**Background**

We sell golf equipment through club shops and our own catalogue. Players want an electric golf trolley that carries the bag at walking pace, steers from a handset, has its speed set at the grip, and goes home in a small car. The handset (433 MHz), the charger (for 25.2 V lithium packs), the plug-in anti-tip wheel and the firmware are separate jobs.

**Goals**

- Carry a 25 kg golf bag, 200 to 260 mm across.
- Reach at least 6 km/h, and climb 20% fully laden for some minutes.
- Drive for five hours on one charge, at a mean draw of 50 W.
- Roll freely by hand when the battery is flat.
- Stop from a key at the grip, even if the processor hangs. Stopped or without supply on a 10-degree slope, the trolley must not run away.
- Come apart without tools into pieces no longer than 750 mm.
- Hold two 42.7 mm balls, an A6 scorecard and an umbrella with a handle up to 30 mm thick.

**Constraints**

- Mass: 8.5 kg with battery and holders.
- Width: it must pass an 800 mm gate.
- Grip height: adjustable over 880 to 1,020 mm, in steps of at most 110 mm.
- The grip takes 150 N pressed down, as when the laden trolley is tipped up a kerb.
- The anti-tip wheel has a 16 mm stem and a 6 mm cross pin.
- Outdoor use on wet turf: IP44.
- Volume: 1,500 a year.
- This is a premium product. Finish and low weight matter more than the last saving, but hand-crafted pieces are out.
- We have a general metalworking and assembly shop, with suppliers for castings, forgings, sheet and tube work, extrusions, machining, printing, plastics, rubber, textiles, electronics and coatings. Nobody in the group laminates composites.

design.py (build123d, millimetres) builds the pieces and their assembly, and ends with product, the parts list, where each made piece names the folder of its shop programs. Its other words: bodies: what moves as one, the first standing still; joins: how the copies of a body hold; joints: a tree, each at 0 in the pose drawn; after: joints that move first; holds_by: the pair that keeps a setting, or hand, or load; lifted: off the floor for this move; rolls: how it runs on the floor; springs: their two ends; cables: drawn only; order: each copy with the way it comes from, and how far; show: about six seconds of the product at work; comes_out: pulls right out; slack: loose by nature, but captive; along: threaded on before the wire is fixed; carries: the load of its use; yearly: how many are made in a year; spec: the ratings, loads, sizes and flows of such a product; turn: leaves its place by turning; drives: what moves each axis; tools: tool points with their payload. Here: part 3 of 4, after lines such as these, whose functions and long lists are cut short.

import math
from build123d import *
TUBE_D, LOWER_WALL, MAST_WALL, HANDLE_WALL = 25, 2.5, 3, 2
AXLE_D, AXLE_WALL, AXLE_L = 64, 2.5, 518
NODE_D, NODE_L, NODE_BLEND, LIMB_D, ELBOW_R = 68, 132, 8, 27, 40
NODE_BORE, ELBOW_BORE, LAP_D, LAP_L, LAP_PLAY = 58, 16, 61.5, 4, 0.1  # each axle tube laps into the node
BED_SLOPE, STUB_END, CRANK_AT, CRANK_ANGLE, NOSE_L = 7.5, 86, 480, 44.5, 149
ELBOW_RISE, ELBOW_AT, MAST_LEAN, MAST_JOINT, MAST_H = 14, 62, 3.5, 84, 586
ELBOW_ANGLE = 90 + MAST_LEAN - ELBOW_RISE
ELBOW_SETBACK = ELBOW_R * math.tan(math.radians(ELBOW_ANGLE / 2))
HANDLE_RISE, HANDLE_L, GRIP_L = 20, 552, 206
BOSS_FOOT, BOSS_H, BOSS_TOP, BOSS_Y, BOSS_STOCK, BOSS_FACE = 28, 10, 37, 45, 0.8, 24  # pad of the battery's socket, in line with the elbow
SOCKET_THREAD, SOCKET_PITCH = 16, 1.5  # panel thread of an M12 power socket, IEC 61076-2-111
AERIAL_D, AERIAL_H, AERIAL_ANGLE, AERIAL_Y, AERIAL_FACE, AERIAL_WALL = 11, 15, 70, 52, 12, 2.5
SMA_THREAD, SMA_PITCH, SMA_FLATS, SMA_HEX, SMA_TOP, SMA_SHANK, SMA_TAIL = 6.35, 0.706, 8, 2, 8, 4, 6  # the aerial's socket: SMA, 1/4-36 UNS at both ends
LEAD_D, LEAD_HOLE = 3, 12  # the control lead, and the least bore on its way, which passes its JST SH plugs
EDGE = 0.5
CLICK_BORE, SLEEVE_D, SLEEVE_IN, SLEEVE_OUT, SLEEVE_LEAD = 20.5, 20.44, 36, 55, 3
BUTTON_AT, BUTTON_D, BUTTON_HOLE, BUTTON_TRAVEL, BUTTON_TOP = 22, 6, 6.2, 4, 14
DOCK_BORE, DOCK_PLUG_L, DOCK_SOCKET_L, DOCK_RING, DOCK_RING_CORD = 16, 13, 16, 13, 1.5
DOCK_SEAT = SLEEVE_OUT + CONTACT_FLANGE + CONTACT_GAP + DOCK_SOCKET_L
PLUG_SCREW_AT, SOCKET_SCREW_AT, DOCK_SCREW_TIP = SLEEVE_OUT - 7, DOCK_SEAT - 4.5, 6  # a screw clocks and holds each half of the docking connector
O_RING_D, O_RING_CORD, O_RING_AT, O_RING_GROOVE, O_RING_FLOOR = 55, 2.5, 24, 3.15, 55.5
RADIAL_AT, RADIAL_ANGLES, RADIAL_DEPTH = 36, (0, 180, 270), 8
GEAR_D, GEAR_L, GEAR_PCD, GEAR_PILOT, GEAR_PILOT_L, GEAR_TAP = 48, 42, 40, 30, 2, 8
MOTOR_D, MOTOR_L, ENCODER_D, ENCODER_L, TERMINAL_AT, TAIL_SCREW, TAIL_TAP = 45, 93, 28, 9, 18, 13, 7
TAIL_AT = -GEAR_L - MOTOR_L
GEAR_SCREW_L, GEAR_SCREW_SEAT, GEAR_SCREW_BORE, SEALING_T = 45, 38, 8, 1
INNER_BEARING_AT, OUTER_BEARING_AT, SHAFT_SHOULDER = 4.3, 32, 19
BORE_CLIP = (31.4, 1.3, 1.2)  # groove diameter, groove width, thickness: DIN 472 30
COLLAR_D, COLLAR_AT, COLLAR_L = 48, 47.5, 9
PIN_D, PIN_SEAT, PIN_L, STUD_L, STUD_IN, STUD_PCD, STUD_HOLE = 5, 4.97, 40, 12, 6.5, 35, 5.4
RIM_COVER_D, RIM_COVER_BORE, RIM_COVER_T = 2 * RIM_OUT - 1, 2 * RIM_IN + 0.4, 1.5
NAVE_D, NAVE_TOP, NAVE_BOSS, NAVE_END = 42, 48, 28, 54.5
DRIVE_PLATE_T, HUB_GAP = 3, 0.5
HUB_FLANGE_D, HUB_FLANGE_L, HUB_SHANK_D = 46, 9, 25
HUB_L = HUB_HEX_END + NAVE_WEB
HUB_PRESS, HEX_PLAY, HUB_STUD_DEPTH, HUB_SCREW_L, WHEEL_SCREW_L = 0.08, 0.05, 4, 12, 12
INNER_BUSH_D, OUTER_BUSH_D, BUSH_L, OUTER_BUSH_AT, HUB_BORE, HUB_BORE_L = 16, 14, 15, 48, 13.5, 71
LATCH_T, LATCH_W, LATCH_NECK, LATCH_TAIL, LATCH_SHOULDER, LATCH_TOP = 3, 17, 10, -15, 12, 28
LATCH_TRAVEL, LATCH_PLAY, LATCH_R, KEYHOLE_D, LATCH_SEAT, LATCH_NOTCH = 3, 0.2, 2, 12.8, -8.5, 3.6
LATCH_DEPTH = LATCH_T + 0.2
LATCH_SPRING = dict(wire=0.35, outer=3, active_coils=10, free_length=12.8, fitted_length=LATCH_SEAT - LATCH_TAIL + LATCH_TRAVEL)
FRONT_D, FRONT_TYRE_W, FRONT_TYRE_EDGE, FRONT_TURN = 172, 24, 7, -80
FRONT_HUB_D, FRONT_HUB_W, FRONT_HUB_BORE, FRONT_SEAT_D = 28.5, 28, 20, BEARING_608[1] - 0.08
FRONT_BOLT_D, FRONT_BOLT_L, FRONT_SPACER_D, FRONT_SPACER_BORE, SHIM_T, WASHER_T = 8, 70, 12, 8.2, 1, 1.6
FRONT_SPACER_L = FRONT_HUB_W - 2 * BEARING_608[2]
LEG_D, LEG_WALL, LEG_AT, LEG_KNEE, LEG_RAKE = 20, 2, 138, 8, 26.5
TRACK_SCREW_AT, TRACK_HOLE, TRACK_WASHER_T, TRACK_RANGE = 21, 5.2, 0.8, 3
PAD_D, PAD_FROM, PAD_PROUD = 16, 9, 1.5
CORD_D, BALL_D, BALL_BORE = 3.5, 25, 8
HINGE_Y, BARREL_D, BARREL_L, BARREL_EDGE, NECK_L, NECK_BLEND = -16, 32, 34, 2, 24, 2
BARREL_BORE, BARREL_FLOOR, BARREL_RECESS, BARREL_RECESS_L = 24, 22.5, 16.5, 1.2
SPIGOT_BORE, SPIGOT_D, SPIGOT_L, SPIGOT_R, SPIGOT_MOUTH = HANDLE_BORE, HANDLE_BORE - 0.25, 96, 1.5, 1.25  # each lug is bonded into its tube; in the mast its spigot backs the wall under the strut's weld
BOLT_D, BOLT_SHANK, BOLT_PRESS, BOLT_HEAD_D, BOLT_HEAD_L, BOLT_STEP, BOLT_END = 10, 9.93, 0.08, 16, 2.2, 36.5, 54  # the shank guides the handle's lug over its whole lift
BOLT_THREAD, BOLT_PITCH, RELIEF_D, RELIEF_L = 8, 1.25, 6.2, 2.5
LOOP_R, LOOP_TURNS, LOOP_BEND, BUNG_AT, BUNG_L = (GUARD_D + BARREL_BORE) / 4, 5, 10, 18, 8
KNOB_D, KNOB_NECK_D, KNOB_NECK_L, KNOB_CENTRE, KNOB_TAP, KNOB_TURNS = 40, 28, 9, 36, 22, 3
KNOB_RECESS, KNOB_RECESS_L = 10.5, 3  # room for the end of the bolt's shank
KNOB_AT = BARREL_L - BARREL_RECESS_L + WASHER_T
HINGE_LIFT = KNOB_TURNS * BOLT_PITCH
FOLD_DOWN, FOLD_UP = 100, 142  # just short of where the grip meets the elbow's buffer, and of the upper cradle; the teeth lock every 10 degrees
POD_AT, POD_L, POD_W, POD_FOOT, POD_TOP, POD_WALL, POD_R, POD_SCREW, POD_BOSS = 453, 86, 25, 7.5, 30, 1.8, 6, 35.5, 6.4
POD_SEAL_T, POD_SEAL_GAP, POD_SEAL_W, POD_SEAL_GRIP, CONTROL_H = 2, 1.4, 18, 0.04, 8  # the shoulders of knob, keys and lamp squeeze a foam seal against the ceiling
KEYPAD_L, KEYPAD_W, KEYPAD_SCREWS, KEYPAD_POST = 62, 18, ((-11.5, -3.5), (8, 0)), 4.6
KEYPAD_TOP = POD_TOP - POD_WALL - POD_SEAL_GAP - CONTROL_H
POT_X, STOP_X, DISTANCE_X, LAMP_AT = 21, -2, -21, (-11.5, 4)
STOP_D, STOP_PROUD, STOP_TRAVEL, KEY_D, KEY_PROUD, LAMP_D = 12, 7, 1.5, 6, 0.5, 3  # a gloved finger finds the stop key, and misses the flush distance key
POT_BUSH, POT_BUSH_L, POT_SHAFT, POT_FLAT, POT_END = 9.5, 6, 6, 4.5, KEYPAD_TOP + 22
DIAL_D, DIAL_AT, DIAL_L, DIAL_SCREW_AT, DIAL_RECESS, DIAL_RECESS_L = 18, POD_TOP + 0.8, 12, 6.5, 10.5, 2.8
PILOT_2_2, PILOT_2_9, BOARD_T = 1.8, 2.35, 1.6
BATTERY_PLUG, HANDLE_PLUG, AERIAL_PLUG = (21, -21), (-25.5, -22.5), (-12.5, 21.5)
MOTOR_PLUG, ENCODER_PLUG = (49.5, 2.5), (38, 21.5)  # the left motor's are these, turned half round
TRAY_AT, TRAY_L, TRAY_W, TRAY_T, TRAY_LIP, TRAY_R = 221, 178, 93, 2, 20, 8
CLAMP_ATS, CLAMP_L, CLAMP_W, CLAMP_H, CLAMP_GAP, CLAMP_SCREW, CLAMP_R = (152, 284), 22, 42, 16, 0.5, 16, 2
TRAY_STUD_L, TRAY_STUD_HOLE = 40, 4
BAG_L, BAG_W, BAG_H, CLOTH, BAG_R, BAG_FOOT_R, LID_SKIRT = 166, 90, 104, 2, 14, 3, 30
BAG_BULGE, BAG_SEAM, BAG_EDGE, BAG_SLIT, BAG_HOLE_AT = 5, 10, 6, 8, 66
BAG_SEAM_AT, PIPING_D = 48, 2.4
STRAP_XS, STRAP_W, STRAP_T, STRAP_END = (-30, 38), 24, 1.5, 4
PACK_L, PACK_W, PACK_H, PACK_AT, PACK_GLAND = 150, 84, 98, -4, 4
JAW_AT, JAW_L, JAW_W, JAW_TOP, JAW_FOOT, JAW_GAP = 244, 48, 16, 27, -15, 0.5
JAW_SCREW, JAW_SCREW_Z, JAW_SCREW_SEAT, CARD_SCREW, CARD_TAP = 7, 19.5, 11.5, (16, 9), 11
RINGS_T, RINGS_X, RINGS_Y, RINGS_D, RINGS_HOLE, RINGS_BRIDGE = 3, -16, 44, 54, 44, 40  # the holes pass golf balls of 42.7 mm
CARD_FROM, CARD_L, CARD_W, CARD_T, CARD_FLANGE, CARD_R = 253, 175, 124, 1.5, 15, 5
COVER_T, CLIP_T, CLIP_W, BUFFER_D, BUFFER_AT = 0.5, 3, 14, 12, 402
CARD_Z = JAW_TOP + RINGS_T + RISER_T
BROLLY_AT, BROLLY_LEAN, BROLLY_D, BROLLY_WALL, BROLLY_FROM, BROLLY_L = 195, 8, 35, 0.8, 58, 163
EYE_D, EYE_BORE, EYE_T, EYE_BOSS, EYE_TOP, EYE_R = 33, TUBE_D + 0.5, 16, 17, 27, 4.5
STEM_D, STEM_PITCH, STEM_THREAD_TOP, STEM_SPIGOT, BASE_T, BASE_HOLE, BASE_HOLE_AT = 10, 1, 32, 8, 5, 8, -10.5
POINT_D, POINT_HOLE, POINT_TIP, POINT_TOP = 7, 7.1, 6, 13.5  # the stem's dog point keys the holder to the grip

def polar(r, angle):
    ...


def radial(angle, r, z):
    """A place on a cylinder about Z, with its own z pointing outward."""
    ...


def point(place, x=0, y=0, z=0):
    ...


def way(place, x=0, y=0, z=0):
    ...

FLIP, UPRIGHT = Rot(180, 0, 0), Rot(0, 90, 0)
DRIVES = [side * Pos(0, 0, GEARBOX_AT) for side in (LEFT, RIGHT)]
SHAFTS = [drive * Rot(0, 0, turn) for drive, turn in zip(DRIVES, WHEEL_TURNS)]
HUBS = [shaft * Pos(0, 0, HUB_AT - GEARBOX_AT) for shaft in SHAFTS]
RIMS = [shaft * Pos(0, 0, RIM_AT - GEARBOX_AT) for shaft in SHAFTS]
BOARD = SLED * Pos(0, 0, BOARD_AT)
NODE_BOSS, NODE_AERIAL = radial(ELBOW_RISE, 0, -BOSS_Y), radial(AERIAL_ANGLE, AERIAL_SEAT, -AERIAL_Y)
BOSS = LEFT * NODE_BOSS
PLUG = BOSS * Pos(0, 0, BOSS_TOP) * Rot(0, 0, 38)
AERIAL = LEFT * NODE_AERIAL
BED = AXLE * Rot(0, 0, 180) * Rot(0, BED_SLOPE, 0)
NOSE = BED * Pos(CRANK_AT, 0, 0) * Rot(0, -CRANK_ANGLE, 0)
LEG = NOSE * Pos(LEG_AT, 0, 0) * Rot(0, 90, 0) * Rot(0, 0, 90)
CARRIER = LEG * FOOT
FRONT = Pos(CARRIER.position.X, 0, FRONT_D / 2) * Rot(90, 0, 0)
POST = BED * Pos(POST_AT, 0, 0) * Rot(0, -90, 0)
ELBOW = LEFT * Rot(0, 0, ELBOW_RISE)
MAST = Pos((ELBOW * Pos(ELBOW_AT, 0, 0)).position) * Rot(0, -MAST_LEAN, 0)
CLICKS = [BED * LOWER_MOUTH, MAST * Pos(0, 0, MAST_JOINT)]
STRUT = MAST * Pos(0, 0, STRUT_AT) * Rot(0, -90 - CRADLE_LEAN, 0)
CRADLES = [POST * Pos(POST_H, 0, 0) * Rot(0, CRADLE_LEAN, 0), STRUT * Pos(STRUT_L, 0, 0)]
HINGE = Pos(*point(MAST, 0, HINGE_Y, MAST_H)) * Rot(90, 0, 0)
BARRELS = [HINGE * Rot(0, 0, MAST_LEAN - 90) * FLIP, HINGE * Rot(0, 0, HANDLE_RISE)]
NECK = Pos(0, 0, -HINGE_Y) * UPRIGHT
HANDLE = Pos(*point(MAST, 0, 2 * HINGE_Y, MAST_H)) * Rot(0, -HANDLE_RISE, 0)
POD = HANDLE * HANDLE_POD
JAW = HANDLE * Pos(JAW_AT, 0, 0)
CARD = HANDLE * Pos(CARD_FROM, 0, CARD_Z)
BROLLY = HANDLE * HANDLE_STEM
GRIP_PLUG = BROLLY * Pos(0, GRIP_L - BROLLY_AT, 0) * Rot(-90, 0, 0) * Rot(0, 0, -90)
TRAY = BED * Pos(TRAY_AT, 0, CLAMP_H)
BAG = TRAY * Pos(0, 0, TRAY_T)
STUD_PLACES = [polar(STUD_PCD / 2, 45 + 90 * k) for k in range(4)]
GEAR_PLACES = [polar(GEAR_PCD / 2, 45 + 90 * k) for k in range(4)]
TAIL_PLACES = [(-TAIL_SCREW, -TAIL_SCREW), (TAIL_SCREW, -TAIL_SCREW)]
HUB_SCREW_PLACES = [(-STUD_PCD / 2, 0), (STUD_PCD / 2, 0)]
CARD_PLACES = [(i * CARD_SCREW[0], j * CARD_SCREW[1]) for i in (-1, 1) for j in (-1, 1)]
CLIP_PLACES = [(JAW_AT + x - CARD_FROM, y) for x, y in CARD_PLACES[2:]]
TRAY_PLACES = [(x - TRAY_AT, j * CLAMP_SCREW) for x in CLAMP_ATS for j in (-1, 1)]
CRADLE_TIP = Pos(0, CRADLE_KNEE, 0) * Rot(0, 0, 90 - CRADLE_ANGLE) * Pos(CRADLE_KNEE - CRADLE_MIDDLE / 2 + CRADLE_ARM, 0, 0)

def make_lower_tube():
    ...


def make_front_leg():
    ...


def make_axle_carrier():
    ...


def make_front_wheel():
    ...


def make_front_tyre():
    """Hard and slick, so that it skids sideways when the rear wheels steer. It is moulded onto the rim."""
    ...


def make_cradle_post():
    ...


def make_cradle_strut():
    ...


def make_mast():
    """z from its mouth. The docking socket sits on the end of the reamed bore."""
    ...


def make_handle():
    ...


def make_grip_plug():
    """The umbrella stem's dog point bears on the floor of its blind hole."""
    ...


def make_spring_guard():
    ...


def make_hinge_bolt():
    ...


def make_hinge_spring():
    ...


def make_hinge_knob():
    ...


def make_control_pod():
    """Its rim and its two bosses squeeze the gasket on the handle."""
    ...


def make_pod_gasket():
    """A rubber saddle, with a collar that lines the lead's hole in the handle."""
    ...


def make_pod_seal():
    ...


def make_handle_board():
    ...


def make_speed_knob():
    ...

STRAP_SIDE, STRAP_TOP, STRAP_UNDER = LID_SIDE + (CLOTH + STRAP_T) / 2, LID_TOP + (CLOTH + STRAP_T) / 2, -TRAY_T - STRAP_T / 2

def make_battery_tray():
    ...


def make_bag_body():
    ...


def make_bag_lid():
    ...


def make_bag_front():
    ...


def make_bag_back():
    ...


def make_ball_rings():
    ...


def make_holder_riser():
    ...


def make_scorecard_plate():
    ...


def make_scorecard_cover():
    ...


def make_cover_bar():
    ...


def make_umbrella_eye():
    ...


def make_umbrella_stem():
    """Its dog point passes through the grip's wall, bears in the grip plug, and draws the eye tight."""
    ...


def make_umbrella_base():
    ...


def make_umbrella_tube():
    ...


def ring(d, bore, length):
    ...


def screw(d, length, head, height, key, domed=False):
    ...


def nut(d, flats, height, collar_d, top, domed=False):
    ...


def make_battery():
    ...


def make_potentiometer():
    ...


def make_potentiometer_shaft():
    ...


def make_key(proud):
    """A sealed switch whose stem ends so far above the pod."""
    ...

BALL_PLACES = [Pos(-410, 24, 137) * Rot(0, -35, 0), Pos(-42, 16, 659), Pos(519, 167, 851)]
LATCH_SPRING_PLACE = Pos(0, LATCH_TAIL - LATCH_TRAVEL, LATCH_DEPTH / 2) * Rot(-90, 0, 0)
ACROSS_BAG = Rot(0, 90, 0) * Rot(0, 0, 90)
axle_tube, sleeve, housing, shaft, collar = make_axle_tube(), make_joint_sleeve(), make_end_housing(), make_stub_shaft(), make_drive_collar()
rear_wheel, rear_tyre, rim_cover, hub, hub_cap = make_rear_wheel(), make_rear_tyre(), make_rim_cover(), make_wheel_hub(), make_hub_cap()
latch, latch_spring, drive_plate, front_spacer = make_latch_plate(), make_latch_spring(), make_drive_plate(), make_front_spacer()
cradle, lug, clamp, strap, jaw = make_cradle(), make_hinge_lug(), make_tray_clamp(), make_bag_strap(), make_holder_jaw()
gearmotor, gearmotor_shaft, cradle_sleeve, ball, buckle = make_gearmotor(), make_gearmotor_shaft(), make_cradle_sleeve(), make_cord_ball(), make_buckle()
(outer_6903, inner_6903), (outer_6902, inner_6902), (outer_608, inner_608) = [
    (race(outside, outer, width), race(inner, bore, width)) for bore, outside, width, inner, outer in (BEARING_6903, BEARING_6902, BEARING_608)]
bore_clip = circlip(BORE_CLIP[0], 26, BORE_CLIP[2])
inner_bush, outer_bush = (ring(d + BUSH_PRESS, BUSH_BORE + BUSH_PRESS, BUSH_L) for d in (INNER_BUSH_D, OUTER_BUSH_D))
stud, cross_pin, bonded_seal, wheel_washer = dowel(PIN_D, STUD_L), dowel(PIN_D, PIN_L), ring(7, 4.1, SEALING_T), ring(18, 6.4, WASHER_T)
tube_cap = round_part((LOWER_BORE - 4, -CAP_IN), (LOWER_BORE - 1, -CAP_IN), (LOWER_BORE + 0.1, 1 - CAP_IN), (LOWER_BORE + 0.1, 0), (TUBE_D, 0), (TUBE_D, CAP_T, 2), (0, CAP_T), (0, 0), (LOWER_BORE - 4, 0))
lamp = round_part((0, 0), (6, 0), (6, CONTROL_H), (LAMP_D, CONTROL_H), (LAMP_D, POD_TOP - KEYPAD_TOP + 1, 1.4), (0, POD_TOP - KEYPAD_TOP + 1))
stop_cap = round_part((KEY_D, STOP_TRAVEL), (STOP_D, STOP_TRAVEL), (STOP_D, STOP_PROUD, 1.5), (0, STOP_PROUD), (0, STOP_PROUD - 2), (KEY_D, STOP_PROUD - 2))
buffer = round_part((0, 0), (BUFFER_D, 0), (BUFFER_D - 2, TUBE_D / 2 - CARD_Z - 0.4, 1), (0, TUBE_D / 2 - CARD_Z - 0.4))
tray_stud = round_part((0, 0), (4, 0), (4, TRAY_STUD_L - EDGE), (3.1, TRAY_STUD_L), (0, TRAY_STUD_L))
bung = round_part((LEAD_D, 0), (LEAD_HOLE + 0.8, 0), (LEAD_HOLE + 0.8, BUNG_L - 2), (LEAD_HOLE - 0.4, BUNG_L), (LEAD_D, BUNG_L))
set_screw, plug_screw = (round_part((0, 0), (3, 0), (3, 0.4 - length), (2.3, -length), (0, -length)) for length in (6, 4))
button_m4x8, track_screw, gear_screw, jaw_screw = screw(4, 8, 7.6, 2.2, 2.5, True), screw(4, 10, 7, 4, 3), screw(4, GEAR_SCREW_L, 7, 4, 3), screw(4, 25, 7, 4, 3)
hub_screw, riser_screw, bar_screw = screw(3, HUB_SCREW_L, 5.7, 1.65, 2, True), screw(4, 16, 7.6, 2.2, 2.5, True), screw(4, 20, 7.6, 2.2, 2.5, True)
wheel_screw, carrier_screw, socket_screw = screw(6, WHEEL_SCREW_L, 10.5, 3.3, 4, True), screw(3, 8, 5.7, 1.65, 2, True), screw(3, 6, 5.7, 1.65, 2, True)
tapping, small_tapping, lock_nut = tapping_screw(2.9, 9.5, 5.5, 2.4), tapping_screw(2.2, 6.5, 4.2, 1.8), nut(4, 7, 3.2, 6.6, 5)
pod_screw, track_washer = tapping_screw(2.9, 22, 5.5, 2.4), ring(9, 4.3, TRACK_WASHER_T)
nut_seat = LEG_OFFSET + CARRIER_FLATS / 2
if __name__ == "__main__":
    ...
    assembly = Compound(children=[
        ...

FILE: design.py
        *[drive * Pos(0, 0, INNER_BEARING_AT - BORE_CLIP[2]) * bore_clip for drive in DRIVES],  # Bore circlip
        *[drive * gearmotor for drive in DRIVES],  # Gearmotor
        *[drive * Pos(x, y, GEAR_SCREW_SEAT) * bonded_seal for drive in DRIVES for x, y in GEAR_PLACES],  # Bonded seal
        *[drive * Pos(x, y, GEAR_SCREW_SEAT + SEALING_T) * gear_screw for drive in DRIVES for x, y in GEAR_PLACES],  # Gearmotor screw
        *[drive * radial(angle, AXLE_D / 2, RADIAL_AT) * button_m4x8 for drive in DRIVES for angle in RADIAL_ANGLES],  # Housing screw
        *[place * gearmotor_shaft for place in SHAFTS],  # Gearmotor shaft
        *[place * shaft for place in SHAFTS],  # Stub shaft
        *[place * Pos(0, 0, COLLAR_AT) * collar for place in SHAFTS],  # Drive collar
        *[place * radial(0, -PIN_L / 2, COLLAR_AT + COLLAR_L / 2) * cross_pin for place in SHAFTS],  # Cross pin
        *[place * Pos(x, y, COLLAR_AT + COLLAR_L - STUD_IN) * stud for place in SHAFTS for x, y in STUD_PLACES],  # Drive stud
        *[place * hub for place in HUBS],  # Wheel hub
        *[place * Pos(0, 0, LATCH_DEPTH + 0.2) * inner_bush for place in HUBS],  # Inner hub bush
        *[place * Pos(0, 0, OUTER_BUSH_AT) * outer_bush for place in HUBS],  # Outer hub bush
        *[place * Pos(0, 0, (LATCH_DEPTH - LATCH_T) / 2) * latch for place in HUBS],  # Latch plate
        *[place * LATCH_SPRING_PLACE * latch_spring for place in HUBS],  # Latch spring
        *[place * Pos(0, 0, -DRIVE_PLATE_T) * drive_plate for place in HUBS],  # Drive plate
        *[place * Pos(x, y, HUB_FLANGE_L) * hub_screw for place in HUBS for x, y in HUB_SCREW_PLACES],  # Hub screw
        *[rim * rear_wheel for rim in RIMS],  # Rear wheel
        *[rim * rear_tyre for rim in RIMS],  # Rear tyre
        *[rim * Pos(0, 0, -RIM_COVER_T) * rim_cover for rim in RIMS],  # Rim cover
        *[place * Pos(0, 0, HUB_L) * wheel_washer for place in HUBS],  # Wheel washer
        *[place * Pos(0, 0, HUB_L + WASHER_T) * wheel_screw for place in HUBS],  # Wheel screw
        *[rim * Pos(0, 0, NAVE_TOP) * hub_cap for rim in RIMS],  # Hub cap
        BED * make_lower_tube(),  # Lower tube-1
        LEG * make_front_leg(),  # Front leg-1
        POST * UPRIGHT * make_cradle_post(),  # Cradle post-1
        *[place * cradle for place in CRADLES],  # Cradle
        *[place * Rot(turn, 0, 0) * cradle_sleeve for place in CRADLES for turn in (0, 180)],  # Cradle sleeve
        *[place * ball for place in BALL_PLACES],  # Cord ball
        NOSE * Pos(NOSE_L, 0, 0) * Rot(0, 90, 0) * tube_cap,  # Tube cap-1
        CARRIER * make_axle_carrier(),  # Axle carrier-1
        *[CARRIER * radial(angle, LEG_D / 2, TRACK_SCREW_AT) * track_washer for angle in (90, 270)],  # Tracking washer
        *[CARRIER * radial(angle, LEG_D / 2 + TRACK_WASHER_T, TRACK_SCREW_AT) * track_screw for angle in (90, 270)],  # Tracking screw
        FRONT * Rot(0, 0, FRONT_TURN) * make_front_wheel(),  # Front wheel-1
        FRONT * Rot(0, 0, FRONT_TURN) * make_front_tyre(),  # Front tyre-1
        *[FRONT * Pos(0, 0, z) * outer_608 for z in (-FRONT_HUB_W / 2, FRONT_SPACER_L / 2)],  # Front bearing outer ring
        *[FRONT * Pos(0, 0, z) * inner_608 for z in (-FRONT_HUB_W / 2, FRONT_SPACER_L / 2)],  # Front bearing inner ring
        *[FRONT * Pos(0, 0, z) * front_spacer for z in (-FRONT_SPACER_L / 2, FRONT_HUB_W / 2)],  # Front spacer
        FRONT * Pos(0, 0, -FRONT_HUB_W / 2 - SHIM_T) * ring(FRONT_SPACER_D, FRONT_SPACER_BORE, SHIM_T),  # Axle shim-1
        FRONT * Pos(0, 0, -FRONT_HUB_W / 2 - SHIM_T) * FLIP * screw(FRONT_BOLT_D, FRONT_BOLT_L, 14, 4.4, 5, True),  # Front axle bolt-1
        FRONT * Pos(0, 0, nut_seat) * ring(16, 8.4, WASHER_T),  # Axle washer-1
        FRONT * Pos(0, 0, nut_seat + WASHER_T) * nut(FRONT_BOLT_D, 13, 6.4, 12.3, 16, True),  # Dome nut-1
        TRAY * make_battery_tray(),  # Battery tray-1
        *[TRAY * Pos(x, y, TRAY_T) * FLIP * tray_stud for x, y in TRAY_PLACES],  # Tray stud
        *[BED * Pos(x, 0, 0) * Rot(turn, 0, 0) * clamp for turn in (0, 180) for x in CLAMP_ATS],  # Tray clamp
        *[TRAY * Pos(x, y, -2 * CLAMP_H) * FLIP * lock_nut for x, y in TRAY_PLACES],  # Tray nut
        BAG * make_bag_body(),  # Bag body-1
        BAG * Pos(BAG_L / 2 - BAG_SEAM, 0, 0) * ACROSS_BAG * make_bag_front(),  # Bag front-1
        BAG * Pos(-BAG_L / 2, 0, 0) * ACROSS_BAG * make_bag_back(),  # Bag back-1
        BAG * make_bag_lid(),  # Bag lid-1
        BAG * Pos(PACK_AT, 0, CLOTH) * make_battery(),  # Battery-1
        *[BAG * Pos(x, 0, 0) * strap for x in STRAP_XS],  # Bag strap
        *[BAG * Pos(x, 0, STRAP_TOP + STRAP_T / 2) * buckle for x in STRAP_XS],  # Strap buckle
        CLICKS[1] * make_mast(),  # Mast-1
        STRUT * UPRIGHT * make_cradle_strut(),  # Cradle strut-1
        *[place * lug for place in BARRELS],  # Hinge lug
        *[place * NECK * Pos(0, 0, BUNG_AT) * bung for place in BARRELS],  # Lead grommet
        HINGE * Pos(0, 0, -BARREL_FLOOR) * make_spring_guard(),  # Spring guard-1
        HINGE * make_hinge_bolt(),  # Hinge bolt-1
        HINGE * Pos(0, 0, -BARREL_FLOOR) * make_hinge_spring(),  # Hinge spring-1
        HINGE * Pos(0, 0, KNOB_AT - WASHER_T) * ring(16, BOLT_D + 0.1, WASHER_T),  # Knob washer-1
        HINGE * Pos(0, 0, KNOB_AT) * make_hinge_knob(),  # Hinge knob-1
        HANDLE * make_handle(),  # Handle-1
        GRIP_PLUG * make_grip_plug(),  # Grip plug-1
        POD * make_control_pod(),  # Control pod-1
        POD * make_pod_gasket(),  # Pod gasket-1
        POD * Pos(0, 0, POD_TOP - POD_WALL - POD_SEAL_T) * make_pod_seal(),  # Pod seal-1
        *[POD * Pos(k * POD_SCREW, 0, POD_TOP) * pod_screw for k in (-1, 1)],  # Pod screw
        POD * Pos(0, 0, KEYPAD_TOP - BOARD_T) * make_handle_board(),  # Handle board-1
        *[POD * Pos(x, y, KEYPAD_TOP - BOARD_T) * FLIP * small_tapping for x, y in KEYPAD_SCREWS],  # Handle board screw
        POD * Pos(POT_X, 0, KEYPAD_TOP) * make_potentiometer(),  # Potentiometer-1
        POD * Pos(POT_X, 0, KEYPAD_TOP) * Rot(0, 0, 90) * make_potentiometer_shaft(),  # Potentiometer shaft-1
        POD * Pos(POT_X, 0, DIAL_AT) * Rot(0, 0, 90) * make_speed_knob(),  # Speed knob-1
        POD * Pos(POT_X, 0, DIAL_AT) * radial(90, POT_FLAT - POT_SHAFT / 2 + 6, DIAL_SCREW_AT) * set_screw,  # Speed knob screw-1
        POD * Pos(STOP_X, 0, KEYPAD_TOP) * make_key(STOP_PROUD - 2),  # Power and stop switch-1
        POD * Pos(STOP_X, 0, POD_TOP) * stop_cap,  # Stop cap-1
        POD * Pos(DISTANCE_X, 0, KEYPAD_TOP) * make_key(KEY_PROUD),  # Distance switch-1
        POD * Pos(*LAMP_AT, KEYPAD_TOP) * lamp,  # Battery lamp-1
        *[JAW * Rot(0, 0, turn) * jaw for turn in (0, 180)],  # Holder jaw
        *[JAW * Rot(0, 0, turn) * Pos(JAW_SCREW, JAW_SCREW_SEAT, JAW_SCREW_Z) * Rot(-90, 0, 0) * jaw_screw for turn in (0, 180)],  # Holder screw
        JAW * Pos(0, 0, JAW_TOP) * make_ball_rings(),  # Ball rings-1

        JAW * Pos(0, 0, JAW_TOP + RINGS_T) * make_holder_riser(),  # Holder riser-1
        CARD * make_scorecard_plate(),  # Scorecard plate-1
        CARD * Pos(0, 0, CARD_T) * make_scorecard_cover(),  # Scorecard cover-1
        CARD * Pos(0, 0, CARD_T + COVER_T) * make_cover_bar(),  # Cover bar-1
        *[JAW * Pos(x, y, CARD_Z) * riser_screw for x, y in CARD_PLACES[:2]],  # Riser screw
        *[CARD * Pos(x, y, CARD_T + COVER_T + CLIP_T) * bar_screw for x, y in CLIP_PLACES],  # Cover screw
        HANDLE * Pos(BUFFER_AT, 0, CARD_Z) * buffer,  # Plate buffer-1
        BROLLY * Pos(0, EYE_T / 2, (EYE_BORE - TUBE_D) / 2) * Rot(90, 0, 0) * make_umbrella_eye(),  # Umbrella eye-1
        BROLLY * make_umbrella_stem(),  # Umbrella stem-1
        BROLLY * Pos(0, 0, BROLLY_FROM) * make_umbrella_base(),  # Umbrella base-1
        BROLLY * Pos(0, 0, BROLLY_FROM) * make_umbrella_tube(),  # Umbrella tube-1
    ])


# ---------------------------------------------------------------- the product
def made(name, material, finish, **more):
    return {name: {"folder": name.lower().replace(" ", "_").replace("-", "_"), "material": material, "finish": finish, **more}}


def bought(name, what, finish=None, material=None, grams=None, **more):
    return {name: {key: value for key, value in {"bought": what, "finish": finish, "material": material, "grams": grams, **more}.items() if value}}


def thread(male, d, pitch, start, end):
    return {"male": male, "d": d, "pitch": pitch, "from": start, "to": end}


def copies(name, *numbers):
    return [f"{name}-{k}" for k in numbers]


def own(name, side, count):
    """The copies of a piece that one side has: 1 is the left, 2 the right."""
    return copies(name, *range((side - 1) * count + 1, side * count + 1))


def put(names, source=None, travel=None, **more):
    step = {"put": [names] if isinstance(names, str) else names, **more}
    return {**step, "from": source, "travel": travel} if source else step


def group(name, steps, source=None, travel=None, **more):
    return [{"group": name, "steps": steps}, put("@" + name, source, travel, **more)]


def cable(d, finish, *stops, **more):
    """stops: (body, point); the cable runs smoothly through them."""
    spots = [Vector(*stop[1]) for stop in stops]
    legs = [(b - a).normalized() for a, b in zip(spots, spots[1:])]
    heads = [legs[0], *((a + b).normalized() for a, b in zip(legs, legs[1:])), legs[-1]]
    return {"d": d, "finish": finish, "through": [[stop[0], list(stop[1]), stop[2] if len(stop) > 2 else [round(v, 3) for v in head]] for stop, head in zip(stops, heads)], **more}


def on(body, *points):
    return [(body, spot) for spot in points]


def tip(cradle, body, side, strand, inward=False):
    """Where a strand of elastic cord leaves an end of a cradle's tube. side: 1 or -1 along the cradle's y."""
    place = cradle * Rot(90 - 90 * side, 0, 0) * CRADLE_TIP
    return [(body, point(place, x, 0, strand * side * CORD_D / 2), way(place, -1 if inward else 1)) for x in ((PAD_PROUD + 1, -8) if inward else (-8, PAD_PROUD + 1))]


def drive_steps(n):
    out, inward, shaft = way(DRIVES[n - 1], z=1), way(DRIVES[n - 1], z=-1), SHAFTS[n - 1]
    bearing = lambda name: [f"{name} bearing outer ring-{n}", f"{name} bearing inner ring-{n}"]
    wheel = group(f"wheel {n}", [
        put(f"Wheel hub-{n}"), put(f"Outer hub bush-{n}", inward, 70), put(f"Inner hub bush-{n}", inward, 25), put(f"Latch plate-{n}", inward, 10), put(f"Latch spring-{n}", inward, 10),
        put(f"Drive plate-{n}", inward, 10), put(own("Hub screw", n, 2), out, 20),
        *group(f"rim {n}", [put(f"Rear wheel-{n}"), put(f"Rear tyre-{n}", out, 60), put(f"Rim cover-{n}", inward, 10)], out, 60),
        put(f"Wheel washer-{n}", out, 15), put(f"Wheel screw-{n}", out, 20), put(f"Hub cap-{n}", out, 15),
    ])
    # The controller rides in on the right motor, with all its leads plugged; they run ahead of it, and are drawn out through their holes.
    controller = [put("Board carrier-1", inward, 20), put(copies("Carrier screw", 1, 2), inward, 15), put("Controller-1", [0, 0, 1], 30), put(own("Board screw", 1, 4), [0, 0, 1], 30)]
    unit = group(f"drive {n}", [
        put(f"End housing-{n}"), put(bearing("Wheel"), inward, 45), put(f"Stub shaft-{n}", inward, 135), put(bearing("Shaft"), inward, 20), put(f"Bore circlip-{n}", inward, 10),
        put(f"Shaft seal-{n}", out, 95), put(f"O-ring-{n}", inward, 35),
        put([f"Gearmotor-{n}", f"Gearmotor shaft-{n}"], inward, 25), put(own("Bonded seal", n, 4), out, 20), put(own("Gearmotor screw", n, 4), out, 70),
        *group(f"collar {n}", [put(f"Drive collar-{n}"), put(own("Drive stud", n, 4), out, 15)], out, 90), put(f"Cross pin-{n}", way(shaft, 1), 50),
        *(controller if n == 2 else []),
    ], inward, 90, aside={f"Latch plate-{n}": [LATCH_TRAVEL * v for v in way(HUBS[n - 1], y=-1)]})
    return [
        *group(f"driven wheel {n}", [*wheel, *unit], out, 341 if n == 2 else 201),
        *[put(name, way(DRIVES[n - 1], *polar(1, angle)), 15) for name, angle in zip(own("Housing screw", n, 3), RADIAL_ANGLES)],
    ]


def grommet_step(n):
    """The split grommet is laid round the threaded lead, and pushed into the neck from the barrel's bore."""
    return put(f"Lead grommet-{n}", path=[[(BUNG_AT + BUNG_L / 2) * v for v in way(BARRELS[n - 1], -1)], [30 * v for v in way(BARRELS[n - 1], z=-1)]])


def click_step(n):
    return {"source": way(CLICKS[n - 1], z=1), "travel": 80, "aside": {f"Plunger button-{n}": [BUTTON_TRAVEL * v for v in way(CLICKS[n - 1], -1)]}}


def wound(body, place, r, start, end, low, high):
    """The stops of a lead that winds counter-clockwise about a place's z, from the angle start at z = low to the angle end at z = high."""
    count, rise = math.ceil((end - start) / 60), (high - low) / math.radians(end - start) / r
    angles = [start + (end - start) * k / count for k in range(count + 1)]
    return [(body, point(place, *polar(r, angle), low + (high - low) * k / count), way(place, *polar(1, angle + 90), rise)) for k, angle in enumerate(angles)]


def plugged(x, y, height, dx, dy, r=10):
    """A lead's last stretch: along (dx, dy) over the controller, and down into its plug."""
    return [("frame", point(BOARD, x - r * dx, y - r * dy, height + r), way(BOARD, dx, dy)), *[("frame", point(BOARD, x, y, z), [0, 0, -1]) for z in (height, BOARD_T)]]


def motor_cables(n):
    """The right motor's leads are short. The left one's are plugged at the axle's mouth, and turning that unit as it goes in winds their spare round its encoder."""
    drive, k = DRIVES[n - 1], 2 * n - 3
    at = lambda r, angle, z, *heading: ("frame", point(drive, *polar(r, angle), TAIL_AT - z), way(drive, *heading))
    cables = []
    for colour, tab, r, end, j in (("red plastic", 70, 24.2, 50, -1), ("blue plastic", 110, 21.5, 36, 1)):
        if n == 1:
            run = [at(TERMINAL_AT, tab, 3, *polar(1, tab + 55)), *wound("frame", drive, r, tab + 50, end + 720, TAIL_AT - 3, TAIL_AT - 10.5)]
        else:
            run = [at(TERMINAL_AT, 180 - tab, 5, 0, 0, -1)]
        cables.append(cable(2.2, colour, *run, *plugged(k * MOTOR_PLUG[0], k * (MOTOR_PLUG[1] + j * 2.5), 19, -k, 0)))
    if n == 1:
        run = [at(ENCODER_D / 2, 30, 3, *polar(1, 60)), *wound("frame", drive, 27, 95, 350 + 360, TAIL_AT - 3, TAIL_AT - 10.5)]
    else:
        run = [at(ENCODER_D / 2, 30, 3, *polar(1, 30)), at(24, 30, 13, 0, 0, -1)]
    return [*cables, cable(2.5, "grey plastic", *run, *plugged(k * ENCODER_PLUG[0], k * ENCODER_PLUG[1], 9, -k, 0), cores=4)]


def battery_wire(colour, k):
    """From the socket's back in a half turn to the controller's plug. k: 1 for the outer wire, -1 for the inner."""
    middle = (BOSS_Y + BATTERY_PLUG[0]) / 2
    turn = wound("frame", BOARD * Pos(middle, -11, 0), BOSS_Y - middle + k * 2.5, 0, 120, 14.5, 23)
    return cable(2.5, colour, ("frame", point(BOSS, k * 2.5, 0, BOSS_TOP - 8), way(BOSS, z=-1)), *turn, *plugged(BATTERY_PLUG[0] - k * 2.5, BATTERY_PLUG[1], 15, 0, -1))


def piping(*spots):
    """A corded seam of the battery's bag."""
    return cable(PIPING_D, CANVAS, *on("lower tube", *[point(BAG, *spot) for spot in spots]))


def bag_seams():
    """One seam runs round the front and both sides, one up each front edge, and one from each top corner of the front down to the first."""
    nose, side, edge = BAG_L / 2 + BAG_BULGE + 0.3, BAG_W / 2 + 0.3, BAG_L / 2
    half = [(-edge, side), (0, side), (edge - 8, side), (edge - 1, side - 0.3), (nose - 1, side - 5), (nose, side - 11)]
    return [piping(*[(x, y, BAG_SEAM_AT) for x, y in half], *[(x, -y, BAG_SEAM_AT) for x, y in half[::-1]]),
            *[piping((edge + 0.5, k * (side - 1), BAG_FOOT_R + 2), (edge + 0.5, k * (side - 1), BAG_H - BAG_R)) for k in (-1, 1)],
            *[piping((nose, k * (side - 10), BAG_H - BAG_R), (nose, k * 12, BAG_SEAM_AT)) for k in (-1, 1)]]


def hinge_loop():
    """The control lead comes up the middle of one lug's neck, winds round the spring's guard, and leaves by the other's."""
    reach = math.sqrt((LOOP_R + LOOP_BEND) ** 2 - LOOP_BEND ** 2)
    joins = math.degrees(math.atan2(LOOP_BEND, reach))
    start, end = MAST_LEAN - 90 + joins, HANDLE_RISE - joins + 360 * LOOP_TURNS
    turns = wound("mast", HINGE, LOOP_R, start, end, HINGE_Y, -HINGE_Y)
    neck = lambda body, place, k: [(body, point(place * NECK, z=z), way(place, k)) for z in (reach, NECK_L + SPIGOT_L + 5)[::k]]
    half = len(turns) // 2
    return [*neck("mast", BARRELS[0], -1), *turns[:half], *[("handle", *stop[1:]) for stop in turns[half:]], *neck("handle", BARRELS[1], 1)]


ALU, SHEET, STAINLESS, NYLON, BLACK, BRIGHT = "aluminium 6061-T6", "aluminium 5052-H32", "stainless steel 304", "PA6-GF30", "#151515 paint", "polished aluminium"
PLASTIC, ANODISED, FLAKE, RUBBER, STEEL, CANVAS = "#1a1a1a plastic", "#1c1c1c anodised", "black zinc flake", "black rubber", "stainless steel", "#161616 fabric"
GEARMOTOR = "brushed DC planetary gear motor 24 V 200 W peak, 45 mm, 42:1, 9 N m rated at 110 rpm, with Hall encoder and suppression capacitors"
PLUNGER, POT = "spring plunger 8 mm with collar and 6 mm button, stainless", "sealed potentiometer 10k, 12.5 mm square, IP67, metal bush and 6 mm flatted shaft"
KEY, DOCK = "sealed push switch 10 x 10, IP67", "of a keyed docking connector, 6 gilt contacts, 30 V 1 A, IP67, with a JST SH socket at its back"
SEALED_608 = "sealed ball bearing 608-2RS, 8 x 22 x 7"
SIDES = ((1, "left"), (2, "right"))
ACROSS = [0, -1, 0]
UP_MAST, UP_BED, UP_HANDLE, OUT_POD = way(MAST, z=1), way(BED, z=1), way(HANDLE, z=1), way(POD, z=1)
DOWN_BED, INTO_POD = way(BED, z=-1), way(POD, z=-1)
ELBOW_MIDDLE = ELBOW * Pos(ELBOW_AT - ELBOW_SETBACK, ELBOW_R, 0)

product = {
    "name": "Electric golf trolley",
    "yearly": 1500,
    # The remote control, the charger, the plug-in anti-tip wheel and the controller's firmware aren't built
    "pieces": {
        **made("Centre node", "aluminium A356", BLACK, threads=[thread(False, SOCKET_THREAD, SOCKET_PITCH, point(NODE_BOSS, z=BOSS_TOP), point(NODE_BOSS, z=NODE_BORE / 2)),
                                                                thread(False, SMA_THREAD, SMA_PITCH, point(NODE_AERIAL), point(NODE_AERIAL, z=-AERIAL_WALL))]),
        **made("Axle tube", ALU, BLACK), **made("Joint sleeve", "aluminium 7075-T6", "grey anodised aluminium"), **made("Trim ring", STAINLESS, STEEL), **made("Elbow buffer", "rubber EPDM", RUBBER),
        **made("Board carrier", "ABS V0", PLASTIC), **made("Controller", "FR4", "green plastic"), **made("End housing", ALU, BRIGHT),
        **made("Stub shaft", "stainless steel 420", STEEL), **made("Drive collar", ALU, BRIGHT),
        **made("Wheel hub", ALU, ANODISED), **made("Latch plate", STAINLESS, STEEL), **made("Latch spring", STAINLESS, STEEL), **made("Drive plate", STAINLESS, STEEL),
        **made("Rear wheel", NYLON, PLASTIC), **made("Rear tyre", "TPE", RUBBER), **made("Rim cover", "ASA", PLASTIC), **made("Hub cap", "rubber EPDM", RUBBER),
        **made("Lower tube", ALU, BLACK), **made("Front leg", ALU, BLACK), **made("Cradle post", ALU, BLACK), **made("Cradle", ALU, BLACK),
        **made("Axle carrier", ALU, BRIGHT), **made("Front wheel", NYLON, PLASTIC), **made("Front tyre", "HDPE", PLASTIC), **made("Front spacer", ALU, "aluminium"),
        **made("Battery tray", SHEET, BRIGHT), **made("Tray clamp", "aluminium 6063-T6", ANODISED),
        **made("Bag body", "fabric", CANVAS), **made("Bag front", "fabric", CANVAS), **made("Bag back", "fabric", CANVAS), **made("Bag lid", "fabric", CANVAS), **made("Bag strap", "fabric", "#0c0c0c fabric"),
        **made("Mast", ALU, BLACK), **made("Cradle strut", ALU, BLACK), **made("Hinge lug", ALU, BLACK), **made("Spring guard", "acetal (POM)", PLASTIC),
        **made("Hinge bolt", "stainless steel 420", "blackened steel", threads=[thread(True, BOLT_THREAD, BOLT_PITCH, [0, 0, BOLT_STEP + RELIEF_L], [0, 0, BOLT_END])]),
        **made("Hinge spring", STAINLESS, STEEL), **made("Hinge knob", ALU, BRIGHT, threads=[thread(False, BOLT_THREAD, BOLT_PITCH, [0, 0, KNOB_RECESS_L], [0, 0, KNOB_TAP])]),
        **made("Handle", ALU, BLACK), **made("Grip plug", ALU, BRIGHT), **made("Control pod", "ASA", PLASTIC), **made("Handle board", "FR4", "green plastic"), **made("Speed knob", ALU, BRIGHT),
        **made("Pod gasket", "rubber EPDM", RUBBER), **made("Pod seal", "foam", RUBBER),
        **made("Holder jaw", "aluminium 6063-T6", ANODISED), **made("Ball rings", SHEET, BRIGHT), **made("Holder riser", "acetal (POM)", PLASTIC),
        **made("Scorecard plate", SHEET, BRIGHT), **made("Scorecard cover", "PC", "clear", flexible=True), **made("Cover bar", "acetal (POM)", PLASTIC),
        **made("Umbrella eye", ALU, BRIGHT, threads=[thread(False, STEM_D, STEM_PITCH, [0, EYE_TOP, EYE_T / 2], [0, EYE_BORE / 2, EYE_T / 2])]),
        **made("Umbrella stem", STAINLESS, STEEL, threads=[thread(True, STEM_D, STEM_PITCH, [0, 0, POINT_TOP], [0, 0, STEM_THREAD_TOP])]),
        **made("Umbrella base", STAINLESS, STEEL), **made("Umbrella tube", STAINLESS, STEEL),
        **bought("Gearmotor", GEARMOTOR, "zinc steel", "steel", 870, threads=[*[thread(False, 4, 0.7, [x, y, 0], [x, y, -GEAR_TAP]) for x, y in GEAR_PLACES],
                                                                              *[thread(False, 3, 0.5, [x, y, TAIL_AT], [x, y, TAIL_AT + TAIL_TAP]) for x, y in TAIL_PLACES]]),
        **bought("Gearmotor shaft", GEARMOTOR, "steel", "steel", 15),
        **bought("Battery", "lithium-ion battery pack 7S4P 25.2 V 10.4 Ah with protection board, thermistor and fuse", "#24406e plastic", "ABS", 1500),
        **bought("Battery socket", "M12 power panel socket with its panel seal, 2 poles, 63 V 16 A, IP67", "chrome", "brass", 16, threads=[thread(True, SOCKET_THREAD, SOCKET_PITCH, [0, 0, 0], [0, 0, -8]), thread(True, 12, 1, [0, 0, 5], [0, 0, 13])]),
        **bought("Battery plug", "M12 power plug, angled, 2 poles, 63 V 16 A, with screw collar", "chrome", "zinc", 24, threads=[thread(False, 12, 1, [0, 0, 5], [0, 0, 13])]),
        **bought("Mast plug", f"plug {DOCK}", PLASTIC, "PBT-GF30", 4),
        **bought("Mast socket", f"socket {DOCK}", PLASTIC, "PBT-GF30", 6, threads=[thread(False, 3, 0.5, *[[0, r, SOCKET_SCREW_AT - DOCK_SEAT] for r in (CLICK_BORE / 2 - 0.1, DOCK_SCREW_TIP - 1)])]),
        **bought("Aerial socket", "SMA panel socket, front mount, with its panel seal and a U.FL tail, IP67", "chrome", "brass", 3,
                 threads=[thread(True, SMA_THREAD, SMA_PITCH, [0, 0, 0], [0, 0, -SMA_SHANK]), thread(True, SMA_THREAD, SMA_PITCH, [0, 0, SMA_HEX], [0, 0, SMA_TOP])]),
        **bought("Aerial", "stub antenna 433 MHz with SMA plug", RUBBER, "PA6", 3, threads=[thread(False, SMA_THREAD, SMA_PITCH, [0, 0, SMA_HEX + EDGE], [0, 0, SMA_TOP])]),
        **bought("Spring plunger", PLUNGER, STEEL, STAINLESS, 2), **bought("Plunger button", PLUNGER, STEEL, STAINLESS, 2),
        **bought("Potentiometer", POT, "zinc steel", "zinc", 6), **bought("Potentiometer shaft", POT, STEEL, STAINLESS, 4),
        **bought("Power and stop switch", f"{KEY}, normally closed", PLASTIC, "PBT-GF30", 1.5), **bought("Stop cap", "round cap 12 mm for a push switch", "chrome", "ABS", 0.5),
        **bought("Distance switch", f"{KEY}, normally open", "chrome", "PBT-GF30", 1.5),
        **bought("Battery lamp", "LED 3 mm green, on a spacer", "green plastic", "PC", 0.3),  # it flashes for a low battery
        **bought("Shaft bearing outer ring", "BEARING 6903"), **bought("Shaft bearing inner ring", "BEARING 6903"),
        **bought("Wheel bearing outer ring", "BEARING 6902"), **bought("Wheel bearing inner ring", "BEARING 6902"),
        **bought("Front bearing outer ring", SEALED_608, "steel", "steel", 8), **bought("Front bearing inner ring", SEALED_608, "steel", "steel", 4),
        **bought("Bore circlip", "circlip DIN 472 30 x 1.2", "blackened steel", "spring steel", 2, flexible=True),
        **bought("Shaft seal", "lip seal 15 x 24 x 5", RUBBER, "rubber NBR", 3), **bought("O-ring", f"ORING {O_RING_D}x{O_RING_CORD}"),
        **bought("Plug O-ring", f"ORING {DOCK_RING}x{DOCK_RING_CORD}"), **bought("Lead grommet", "split cable grommet for a 12 mm bore and a 3 mm lead", RUBBER, "rubber EPDM", 1),
        **bought("Bonded seal", "bonded seal M4, 4.1 x 7 x 1, stainless ring with NBR lip", STEEL, STAINLESS, 0.2),
        **bought("Inner hub bush", "plain sleeve bearing 12 x 16 x 15, polymer, bore E10 once pressed in", "#d8d2b0 plastic", "acetal (POM)", 2),
        **bought("Outer hub bush", "plain sleeve bearing 12 x 14 x 15, polymer, bore E10 once pressed in", "#d8d2b0 plastic", "acetal (POM)", 1),
        **bought("Cross pin", f"ISO2338 {PIN_D}x{PIN_L}"), **bought("Drive stud", f"ISO2338 {PIN_D}x{STUD_L}"),
        **bought("Cradle sleeve", "foam rubber hose 11 x 16, cut to 108", RUBBER, "rubber EPDM", 6), **bought("Cord ball", "ball knob DIN 319 25, plain bore", "chrome", "aluminium", 20),
        **bought("Tube cap", "ribbed round insert for 25 x 2.5 tube", PLASTIC, "LDPE", 2), **bought("Strap buckle", "ladder-lock buckle for 25 mm webbing", PLASTIC, "acetal (POM)", 4),
        **bought("Plate buffer", "self-adhesive rubber buffer 12 x 22", RUBBER, "rubber EPDM", 2),
        **bought("Board screw", "TAPPING 2.9x9.5"), **bought("Pod screw", "TAPPING 2.9x22", FLAKE), **bought("Handle board screw", "TAPPING 2.2x6.5"),
        # The screws of gearmotors, housings, carrier, docking connector, hubs, wheels and speed knob, and the dome nut, are set with thread lock.
        **bought("Carrier screw", "ISO7380 M3x8"), **bought("Plug screw", "ISO4026 M3x4", STEEL), **bought("Socket screw", "ISO7380 M3x6", FLAKE),
        **bought("Wheel screw", f"ISO7380 M6x{WHEEL_SCREW_L}", STEEL), **bought("Wheel washer", "large washer ISO 7093 M6, 6.4 x 18 x 1.6", STEEL, STAINLESS, 2.8),
        **bought("Gearmotor screw", f"ISO4762 M4x{GEAR_SCREW_L}"), **bought("Housing screw", "ISO7380 M4x8", FLAKE), **bought("Hub screw", f"ISO7380 M3x{HUB_SCREW_L}", STEEL),
        **bought("Tracking screw", "ISO4762 M4x10", STEEL), **bought("Tracking washer", "ISO7089 M4", STEEL), **bought("Front axle bolt", f"ISO7380 M8x{FRONT_BOLT_L}", STEEL), **bought("Axle washer", "ISO7089 M8", STEEL), **bought("Dome nut", "DIN1587 M8", STEEL),
        **bought("Axle shim", "shim ring 8 x 12 x 1", STEEL, STAINLESS, 0.5), **bought("Knob washer", "shim ring DIN 988 10 x 16 x 1.6", STEEL, STAINLESS, 1.5), **bought("Speed knob screw", "ISO4026 M3x6"),
        **bought("Tray stud", f"STUD M4x{TRAY_STUD_L}"), **bought("Tray nut", "ISO10511 M4", STEEL),  # self-clinching studs, whose flush heads aren't drawn
        **bought("Holder screw", "ISO4762 M4x25", STEEL), **bought("Riser screw", "ISO7380 M4x16", STEEL), **bought("Cover screw", "ISO7380 M4x20", STEEL),
    },
    "bodies": {
        "frame": ["Centre node-1"],
        **{f"{side} shaft": [*[f"{name}-{n}" for name in ("Stub shaft", "Gearmotor shaft", "Drive collar", "Cross pin", "Shaft bearing inner ring", "Wheel bearing inner ring")], *own("Drive stud", n, 4)] for n, side in SIDES},
        **{f"{side} wheel": [*[f"{name}-{n}" for name in ("Wheel hub", "Inner hub bush", "Outer hub bush", "Rear wheel", "Rear tyre", "Rim cover", "Wheel washer", "Wheel screw", "Hub cap", "Drive plate", "Latch spring")],
                             *own("Hub screw", n, 2)] for n, side in SIDES},
        **{f"{side} latch": [f"Latch plate-{n}"] for n, side in SIDES},
        "front button": ["Plunger button-1"],
        "mast button": ["Plunger button-2"],
        "lower tube": ["Lower tube-1", "Front leg-1", "Cradle post-1", "Cradle-1", *copies("Cradle sleeve", 1, 2), "Tube cap-1", "Battery tray-1", *own("Tray stud", 1, 4), *own("Tray clamp", 1, 4), *own("Tray nut", 1, 4),
                       "Bag body-1", "Bag front-1", "Bag back-1", "Bag lid-1", "Battery-1", *copies("Bag strap", 1, 2), *copies("Strap buckle", 1, 2)],
        "front axle": ["Axle carrier-1", *copies("Tracking screw", 1, 2), *copies("Tracking washer", 1, 2), *copies("Front bearing inner ring", 1, 2), *copies("Front spacer", 1, 2), "Axle shim-1", "Front axle bolt-1", "Axle washer-1", "Dome nut-1"],
        "front wheel": ["Front wheel-1", "Front tyre-1", *copies("Front bearing outer ring", 1, 2)],
        "mast": ["Mast-1", "Mast socket-1", "Socket screw-1", "Cradle strut-1", "Cradle-2", *copies("Cradle sleeve", 3, 4), "Hinge lug-1", "Lead grommet-1", "Hinge bolt-1", "Hinge spring-1", "Spring guard-1"],
        "hinge knob": ["Hinge knob-1"],
        "handle": ["Handle-1", "Hinge lug-2", "Lead grommet-2", "Knob washer-1", "Grip plug-1", "Control pod-1", "Pod gasket-1", "Pod seal-1", *copies("Pod screw", 1, 2), "Handle board-1", *copies("Handle board screw", 1, 2), "Potentiometer-1",
                   "Power and stop switch-1", "Stop cap-1", "Distance switch-1", "Battery lamp-1", *copies("Holder jaw", 1, 2), *copies("Holder screw", 1, 2), "Ball rings-1", "Holder riser-1", "Scorecard plate-1", "Scorecard cover-1",
                   "Cover bar-1", *copies("Riser screw", 1, 2), *copies("Cover screw", 1, 2), "Plate buffer-1", "Umbrella eye-1", "Umbrella stem-1", "Umbrella base-1", "Umbrella tube-1"],
        "speed knob": ["Speed knob-1", "Potentiometer shaft-1", "Speed knob screw-1"],
        **{f"cord ball {n}": [f"Cord ball-{n}"] for n in (1, 2, 3)},
    },
    "joins": [
        # TIG welds; the two round the axle are ground flush
        *[[name, "Centre node-1", "weld"] for name in copies("Axle tube", 1, 2)],
        ["Front leg-1", "Lower tube-1", "weld"], ["Cradle post-1", "Lower tube-1", "weld"], ["Cradle-1", "Cradle post-1", "weld"],
        ["Cradle strut-1", "Mast-1", "weld"], ["Cradle-2", "Cradle strut-1", "weld"],
        ["Umbrella stem-1", "Umbrella base-1", "weld"], ["Umbrella base-1", "Umbrella tube-1", "weld"],
        # structural epoxy in the frame, cured in a jig; adhesive film on seal, buffers and rim covers
        *[[name, "Centre node-1", "glue"] for name in ("Joint sleeve-1", "Joint sleeve-2", "Trim ring-1", "Elbow buffer-1")],
        ["Hinge lug-1", "Mast-1", "glue"], ["Hinge lug-2", "Handle-1", "glue"], ["Grip plug-1", "Handle-1", "glue"],
        ["Pod seal-1", "Control pod-1", "glue"], ["Plate buffer-1", "Scorecard plate-1", "glue"], ["Front tyre-1", "Front wheel-1", "overmould"],
        ["Hinge bolt-1", "Hinge lug-1", "press"], ["Tube cap-1", "Lower tube-1", "press"], ["Stop cap-1", "Power and stop switch-1", "press"],
        *[join for n, _ in SIDES for join in (
            [f"Spring plunger-{n}", f"Joint sleeve-{n}", "glue"], [f"Shaft seal-{n}", f"End housing-{n}", "press"], [f"Cross pin-{n}", f"Drive collar-{n}", "press"],
            [f"Bore circlip-{n}", f"End housing-{n}", "snap"], *[[stud, f"Drive collar-{n}", "press"] for stud in own("Drive stud", n, 4)],
            [f"Inner hub bush-{n}", f"Wheel hub-{n}", "press"], [f"Outer hub bush-{n}", f"Wheel hub-{n}", "press"], [f"Wheel hub-{n}", f"Rear wheel-{n}", "press"],
            [f"Hub cap-{n}", f"Rear wheel-{n}", "press"], [f"Rear tyre-{n}", f"Rear wheel-{n}", "overmould"], [f"Rim cover-{n}", f"Rear wheel-{n}", "glue"],
            [f"Front bearing outer ring-{n}", "Front wheel-1", "press"], [f"Lead grommet-{n}", f"Hinge lug-{n}", "press"],
            [f"Holder jaw-{n}", "Handle-1", "clamp"],
            *[[pad, f"Cradle-{n}", "glue"] for pad in own("Cradle sleeve", n, 2)],
            [f"Bag strap-{n}", "Bag lid-1", "sew"], [f"Bag strap-{n}", "Battery tray-1", "tie"], [f"Strap buckle-{n}", f"Bag strap-{n}", "sew"])],
        *[[stud, "Battery tray-1", "press"] for stud in own("Tray stud", 1, 4)],
        *[[name, "Bag body-1", "sew"] for name in ("Bag front-1", "Bag back-1", "Bag lid-1")],  # the lid is a flap, sewn on one side only, and opens
        *[[name, "Handle board-1", "solder"] for name in ("Potentiometer-1", "Power and stop switch-1", "Distance switch-1", "Battery lamp-1")],
    ],
    "joints": [
        *[joint for n, side in SIDES for joint in (
            {"name": f"{side} drive", "type": "hinge", "on": "frame", "moves": f"{side} shaft", "at": point(DRIVES[n - 1], z=OUTER_BEARING_AT), "axis": ACROSS},
            # Latched in the outer groove, FREEWHEEL further out, the wheel is off the studs and spins free; the joint only slides
            {"name": f"{side} wheel release", "type": "slide", "on": f"{side} shaft", "moves": f"{side} wheel", "at": point(HUBS[n - 1]), "axis": way(HUBS[n - 1], z=1), "range": [0, 80],
             "comes_out": True, "lifted": True, "after": {f"{side} latch": LATCH_TRAVEL}, "holds_by": [f"Latch plate-{n}", f"Stub shaft-{n}"]},
            {"name": f"{side} latch", "type": "slide", "on": f"{side} wheel", "moves": f"{side} latch", "at": point(HUBS[n - 1], z=LATCH_DEPTH / 2), "axis": way(HUBS[n - 1], y=-1), "range": [0, LATCH_TRAVEL]})],
        *[joint for n, body, button in ((1, "lower tube", "front button"), (2, "mast", "mast button")) for joint in (
            {"name": button, "type": "slide", "on": "frame", "moves": button, "at": point(CLICKS[n - 1], z=BUTTON_AT), "axis": way(CLICKS[n - 1], -1), "range": [0, BUTTON_TRAVEL],
             "holds_by": [f"Plunger button-{n}", f"Spring plunger-{n}"]},
            # The battery is unplugged before the lower tube comes off; its lead stays drawn
            {"name": f"{body} release", "type": "slide", "on": "frame", "moves": body, "at": point(CLICKS[n - 1]), "axis": way(CLICKS[n - 1], z=1), "range": [0, 70],
             "comes_out": True, "lifted": body == "lower tube", "after": {button: BUTTON_TRAVEL}, "holds_by": [f"Plunger button-{n}", f"{body.capitalize()}-1"]})],
        {"name": "tracking", "type": "hinge", "on": "lower tube", "moves": "front axle", "at": point(CARRIER), "axis": way(CARRIER, z=1), "range": [-TRACK_RANGE, TRACK_RANGE], "holds_by": ["Tracking washer-1", "Front leg-1"]},
        {"name": "front wheel", "type": "hinge", "on": "front axle", "moves": "front wheel", "at": point(FRONT), "axis": ACROSS},
        {"name": "hinge knob", "type": "screw", "on": "mast", "moves": "hinge knob", "at": point(HINGE, z=KNOB_AT), "axis": ACROSS, "pitch": BOLT_PITCH, "range": [0, 360 * math.ceil((BOLT_END - KNOB_AT) / BOLT_PITCH)], "comes_out": True},
        {"name": "handle", "type": "turn-slide", "on": "mast", "moves": "handle", "at": point(HINGE), "axis": ACROSS, "range": {"slide": [0, HINGE_LIFT], "turn": [-FOLD_DOWN, FOLD_UP]},
         "after": {"hinge knob": 360 * KNOB_TURNS, "handle.slide": HINGE_LIFT}, "holds_by": ["Hinge lug-1", "Hinge lug-2"]},
        {"name": "speed knob", "type": "hinge", "on": "handle", "moves": "speed knob", "at": point(POD, POT_X, 0, KEYPAD_TOP), "axis": OUT_POD, "range": [-300, 0], "holds_by": ["Potentiometer shaft-1", "Potentiometer-1"]},
        *[{"name": f"cord ball {n}", "type": "ball", "on": body, "moves": f"cord ball {n}", "at": point(BALL_PLACES[n - 1], z=BALL_D / 2), "axis": way(BALL_PLACES[n - 1], z=1), "slack": True}
          for n, body in enumerate(("lower tube", "mast", "handle"), 1)],
    ],
    # The rated torque is for short-time duty: a climb of 20% that lasts some minutes. Shut in the axle, each gearmotor gives about 3 N m for hours; level turf asks 2.2.
    "drives": [{"joint": f"{side} drive", "by": [f"Gearmotor-{n}", f"Gearmotor shaft-{n}"], "rated": 9, "peak": 14, "speed": 660} for n, side in SIDES],
    "rolls": {"along": [-1, 0, 0], "wheels": [["left drive", "Rear tyre-1"], ["right drive", "Rear tyre-2"], ["front wheel", "Front tyre-1"]]},
    "springs": [
        *[{"copy": f"Latch spring-{n}", "from": [f"{side} wheel", point(HUBS[n - 1] * LATCH_SPRING_PLACE)], "to": [f"{side} latch", point(HUBS[n - 1] * LATCH_SPRING_PLACE, z=LATCH_SPRING["fitted_length"])]} for n, side in SIDES],
        {"copy": "Hinge spring-1", "from": ["mast", point(HINGE, z=-BARREL_FLOOR)], "to": ["handle", point(HINGE, z=BARREL_FLOOR)]},
    ],
    # Rails
    #   VIN   25.2 V (19.6 to 29.4), 16 A peak: battery, its lead, plug and socket, J1, fuse F1; switched off, it feeds only the stop loop, 0.1 mA
    #   VBAT  VIN behind the power switch Q9, which ramps it up in 7 ms, so the battery's plug mates without a spark: both bridges
    #   +12V  0.2 A: regulator U1, for the gate drivers and both relays
    #   +3V3  0.1 A: regulator U2, for the microcontroller, stop latch, radio, encoders and handle board
    # Loads and inputs
    #   left motor     bridge Q1 to Q4, driver U3, two-way shunt amplifier U5, relay K1: J2, two wires of 1 mm2
    #   right motor    bridge Q5 to Q8, driver U4, two-way shunt amplifier U6, relay K2: J3, two wires of 1 mm2
    #   braking        a dropped relay takes its motor off the bridge and shorts it: after a stop or a reset, and with a full, flat or unplugged battery, or a blown fuse.
    # Shorted, the laden trolley creeps down 10 degrees at 0.1 m/s, it has no parking brake
    #   encoders       inputs of U7: J4 (left) and J5 (right), four cores each
    #   speed knob, distance switch, battery lamp: J6, six-core control lead through elbow, docking connector, mast, hinge and handle
    #   power and stop switch: a closed loop in the same lead. Opened by the key, a broken core or the connector, it wakes Q9 and clears the latch U10.
    #                  U7 then brakes to a standstill at its current limit; after about 1.5 s a timer behind the latch disables both drivers and drops both relays,
    #                  whatever U7 does, until U7 arms the latch anew. Held for two seconds, U7 lets go of Q9
    #   remote control: radio U8, J7, coaxial lead to the SMA socket in the node's wall, which carries the aerial outside
    "cables": [
        cable(6, RUBBER, ("lower tube", point(BAG, PACK_AT - PACK_L / 2 - PACK_GLAND, 0, BAG_HOLE_AT), way(BAG, -1)), ("lower tube", point(BAG, -BAG_L / 2 - 6, 0, BAG_HOLE_AT), way(BAG, -1)),
              *on("lower tube", (-87, 18, 256), (-60, 50, 297)), *on("frame", (-15, 90, 317), (42, 122, 276), (58, 113, 236)), ("frame", point(PLUG, 40, 0, 24), way(PLUG, -1)), cores=2),
        # The leads to both sockets and the docking plug are joined outside the node; their bends take up the 30 mm that this needs.
        battery_wire("red plastic", 1), battery_wire("black plastic", -1),
        *motor_cables(1), *motor_cables(2),
        cable(1.2, "grey plastic", ("frame", point(AERIAL, z=-SMA_TAIL), way(AERIAL, z=-1)), ("frame", point(BOARD, 46, -6.5, 29), way(BOARD, -1)),
              *on("frame", point(BOARD, 24, 2, 32), point(BOARD, 4, 12, 24)), *plugged(*AERIAL_PLUG, 9, -0.8, 0.6)),
        cable(LEAD_D, "grey plastic", *[("frame", point(BOARD, *HANDLE_PLUG, z), [0, 0, 1]) for z in (BOARD_T, 10)], ("frame", point(BOARD, HANDLE_PLUG[0], -9, 22), way(BOARD, y=1)),
              ("frame", point(BOARD, -12, 5, 17), way(BOARD, 1, 0, -0.3)), *[("frame", point(ELBOW, x), way(ELBOW, 1)) for x in (10, ELBOW_AT - ELBOW_SETBACK)],
              *wound("frame", ELBOW_MIDDLE, ELBOW_R, -60, ELBOW_ANGLE - 90, 0, 0),
              *[("frame", point(CLICKS[1], x, 0, z), UP_MAST) for x, z in ((0, -10), (-3.5, BUTTON_AT - 5), (-3.5, BUTTON_AT + 5), (0, SLEEVE_OUT - DOCK_PLUG_L))], cores=6),
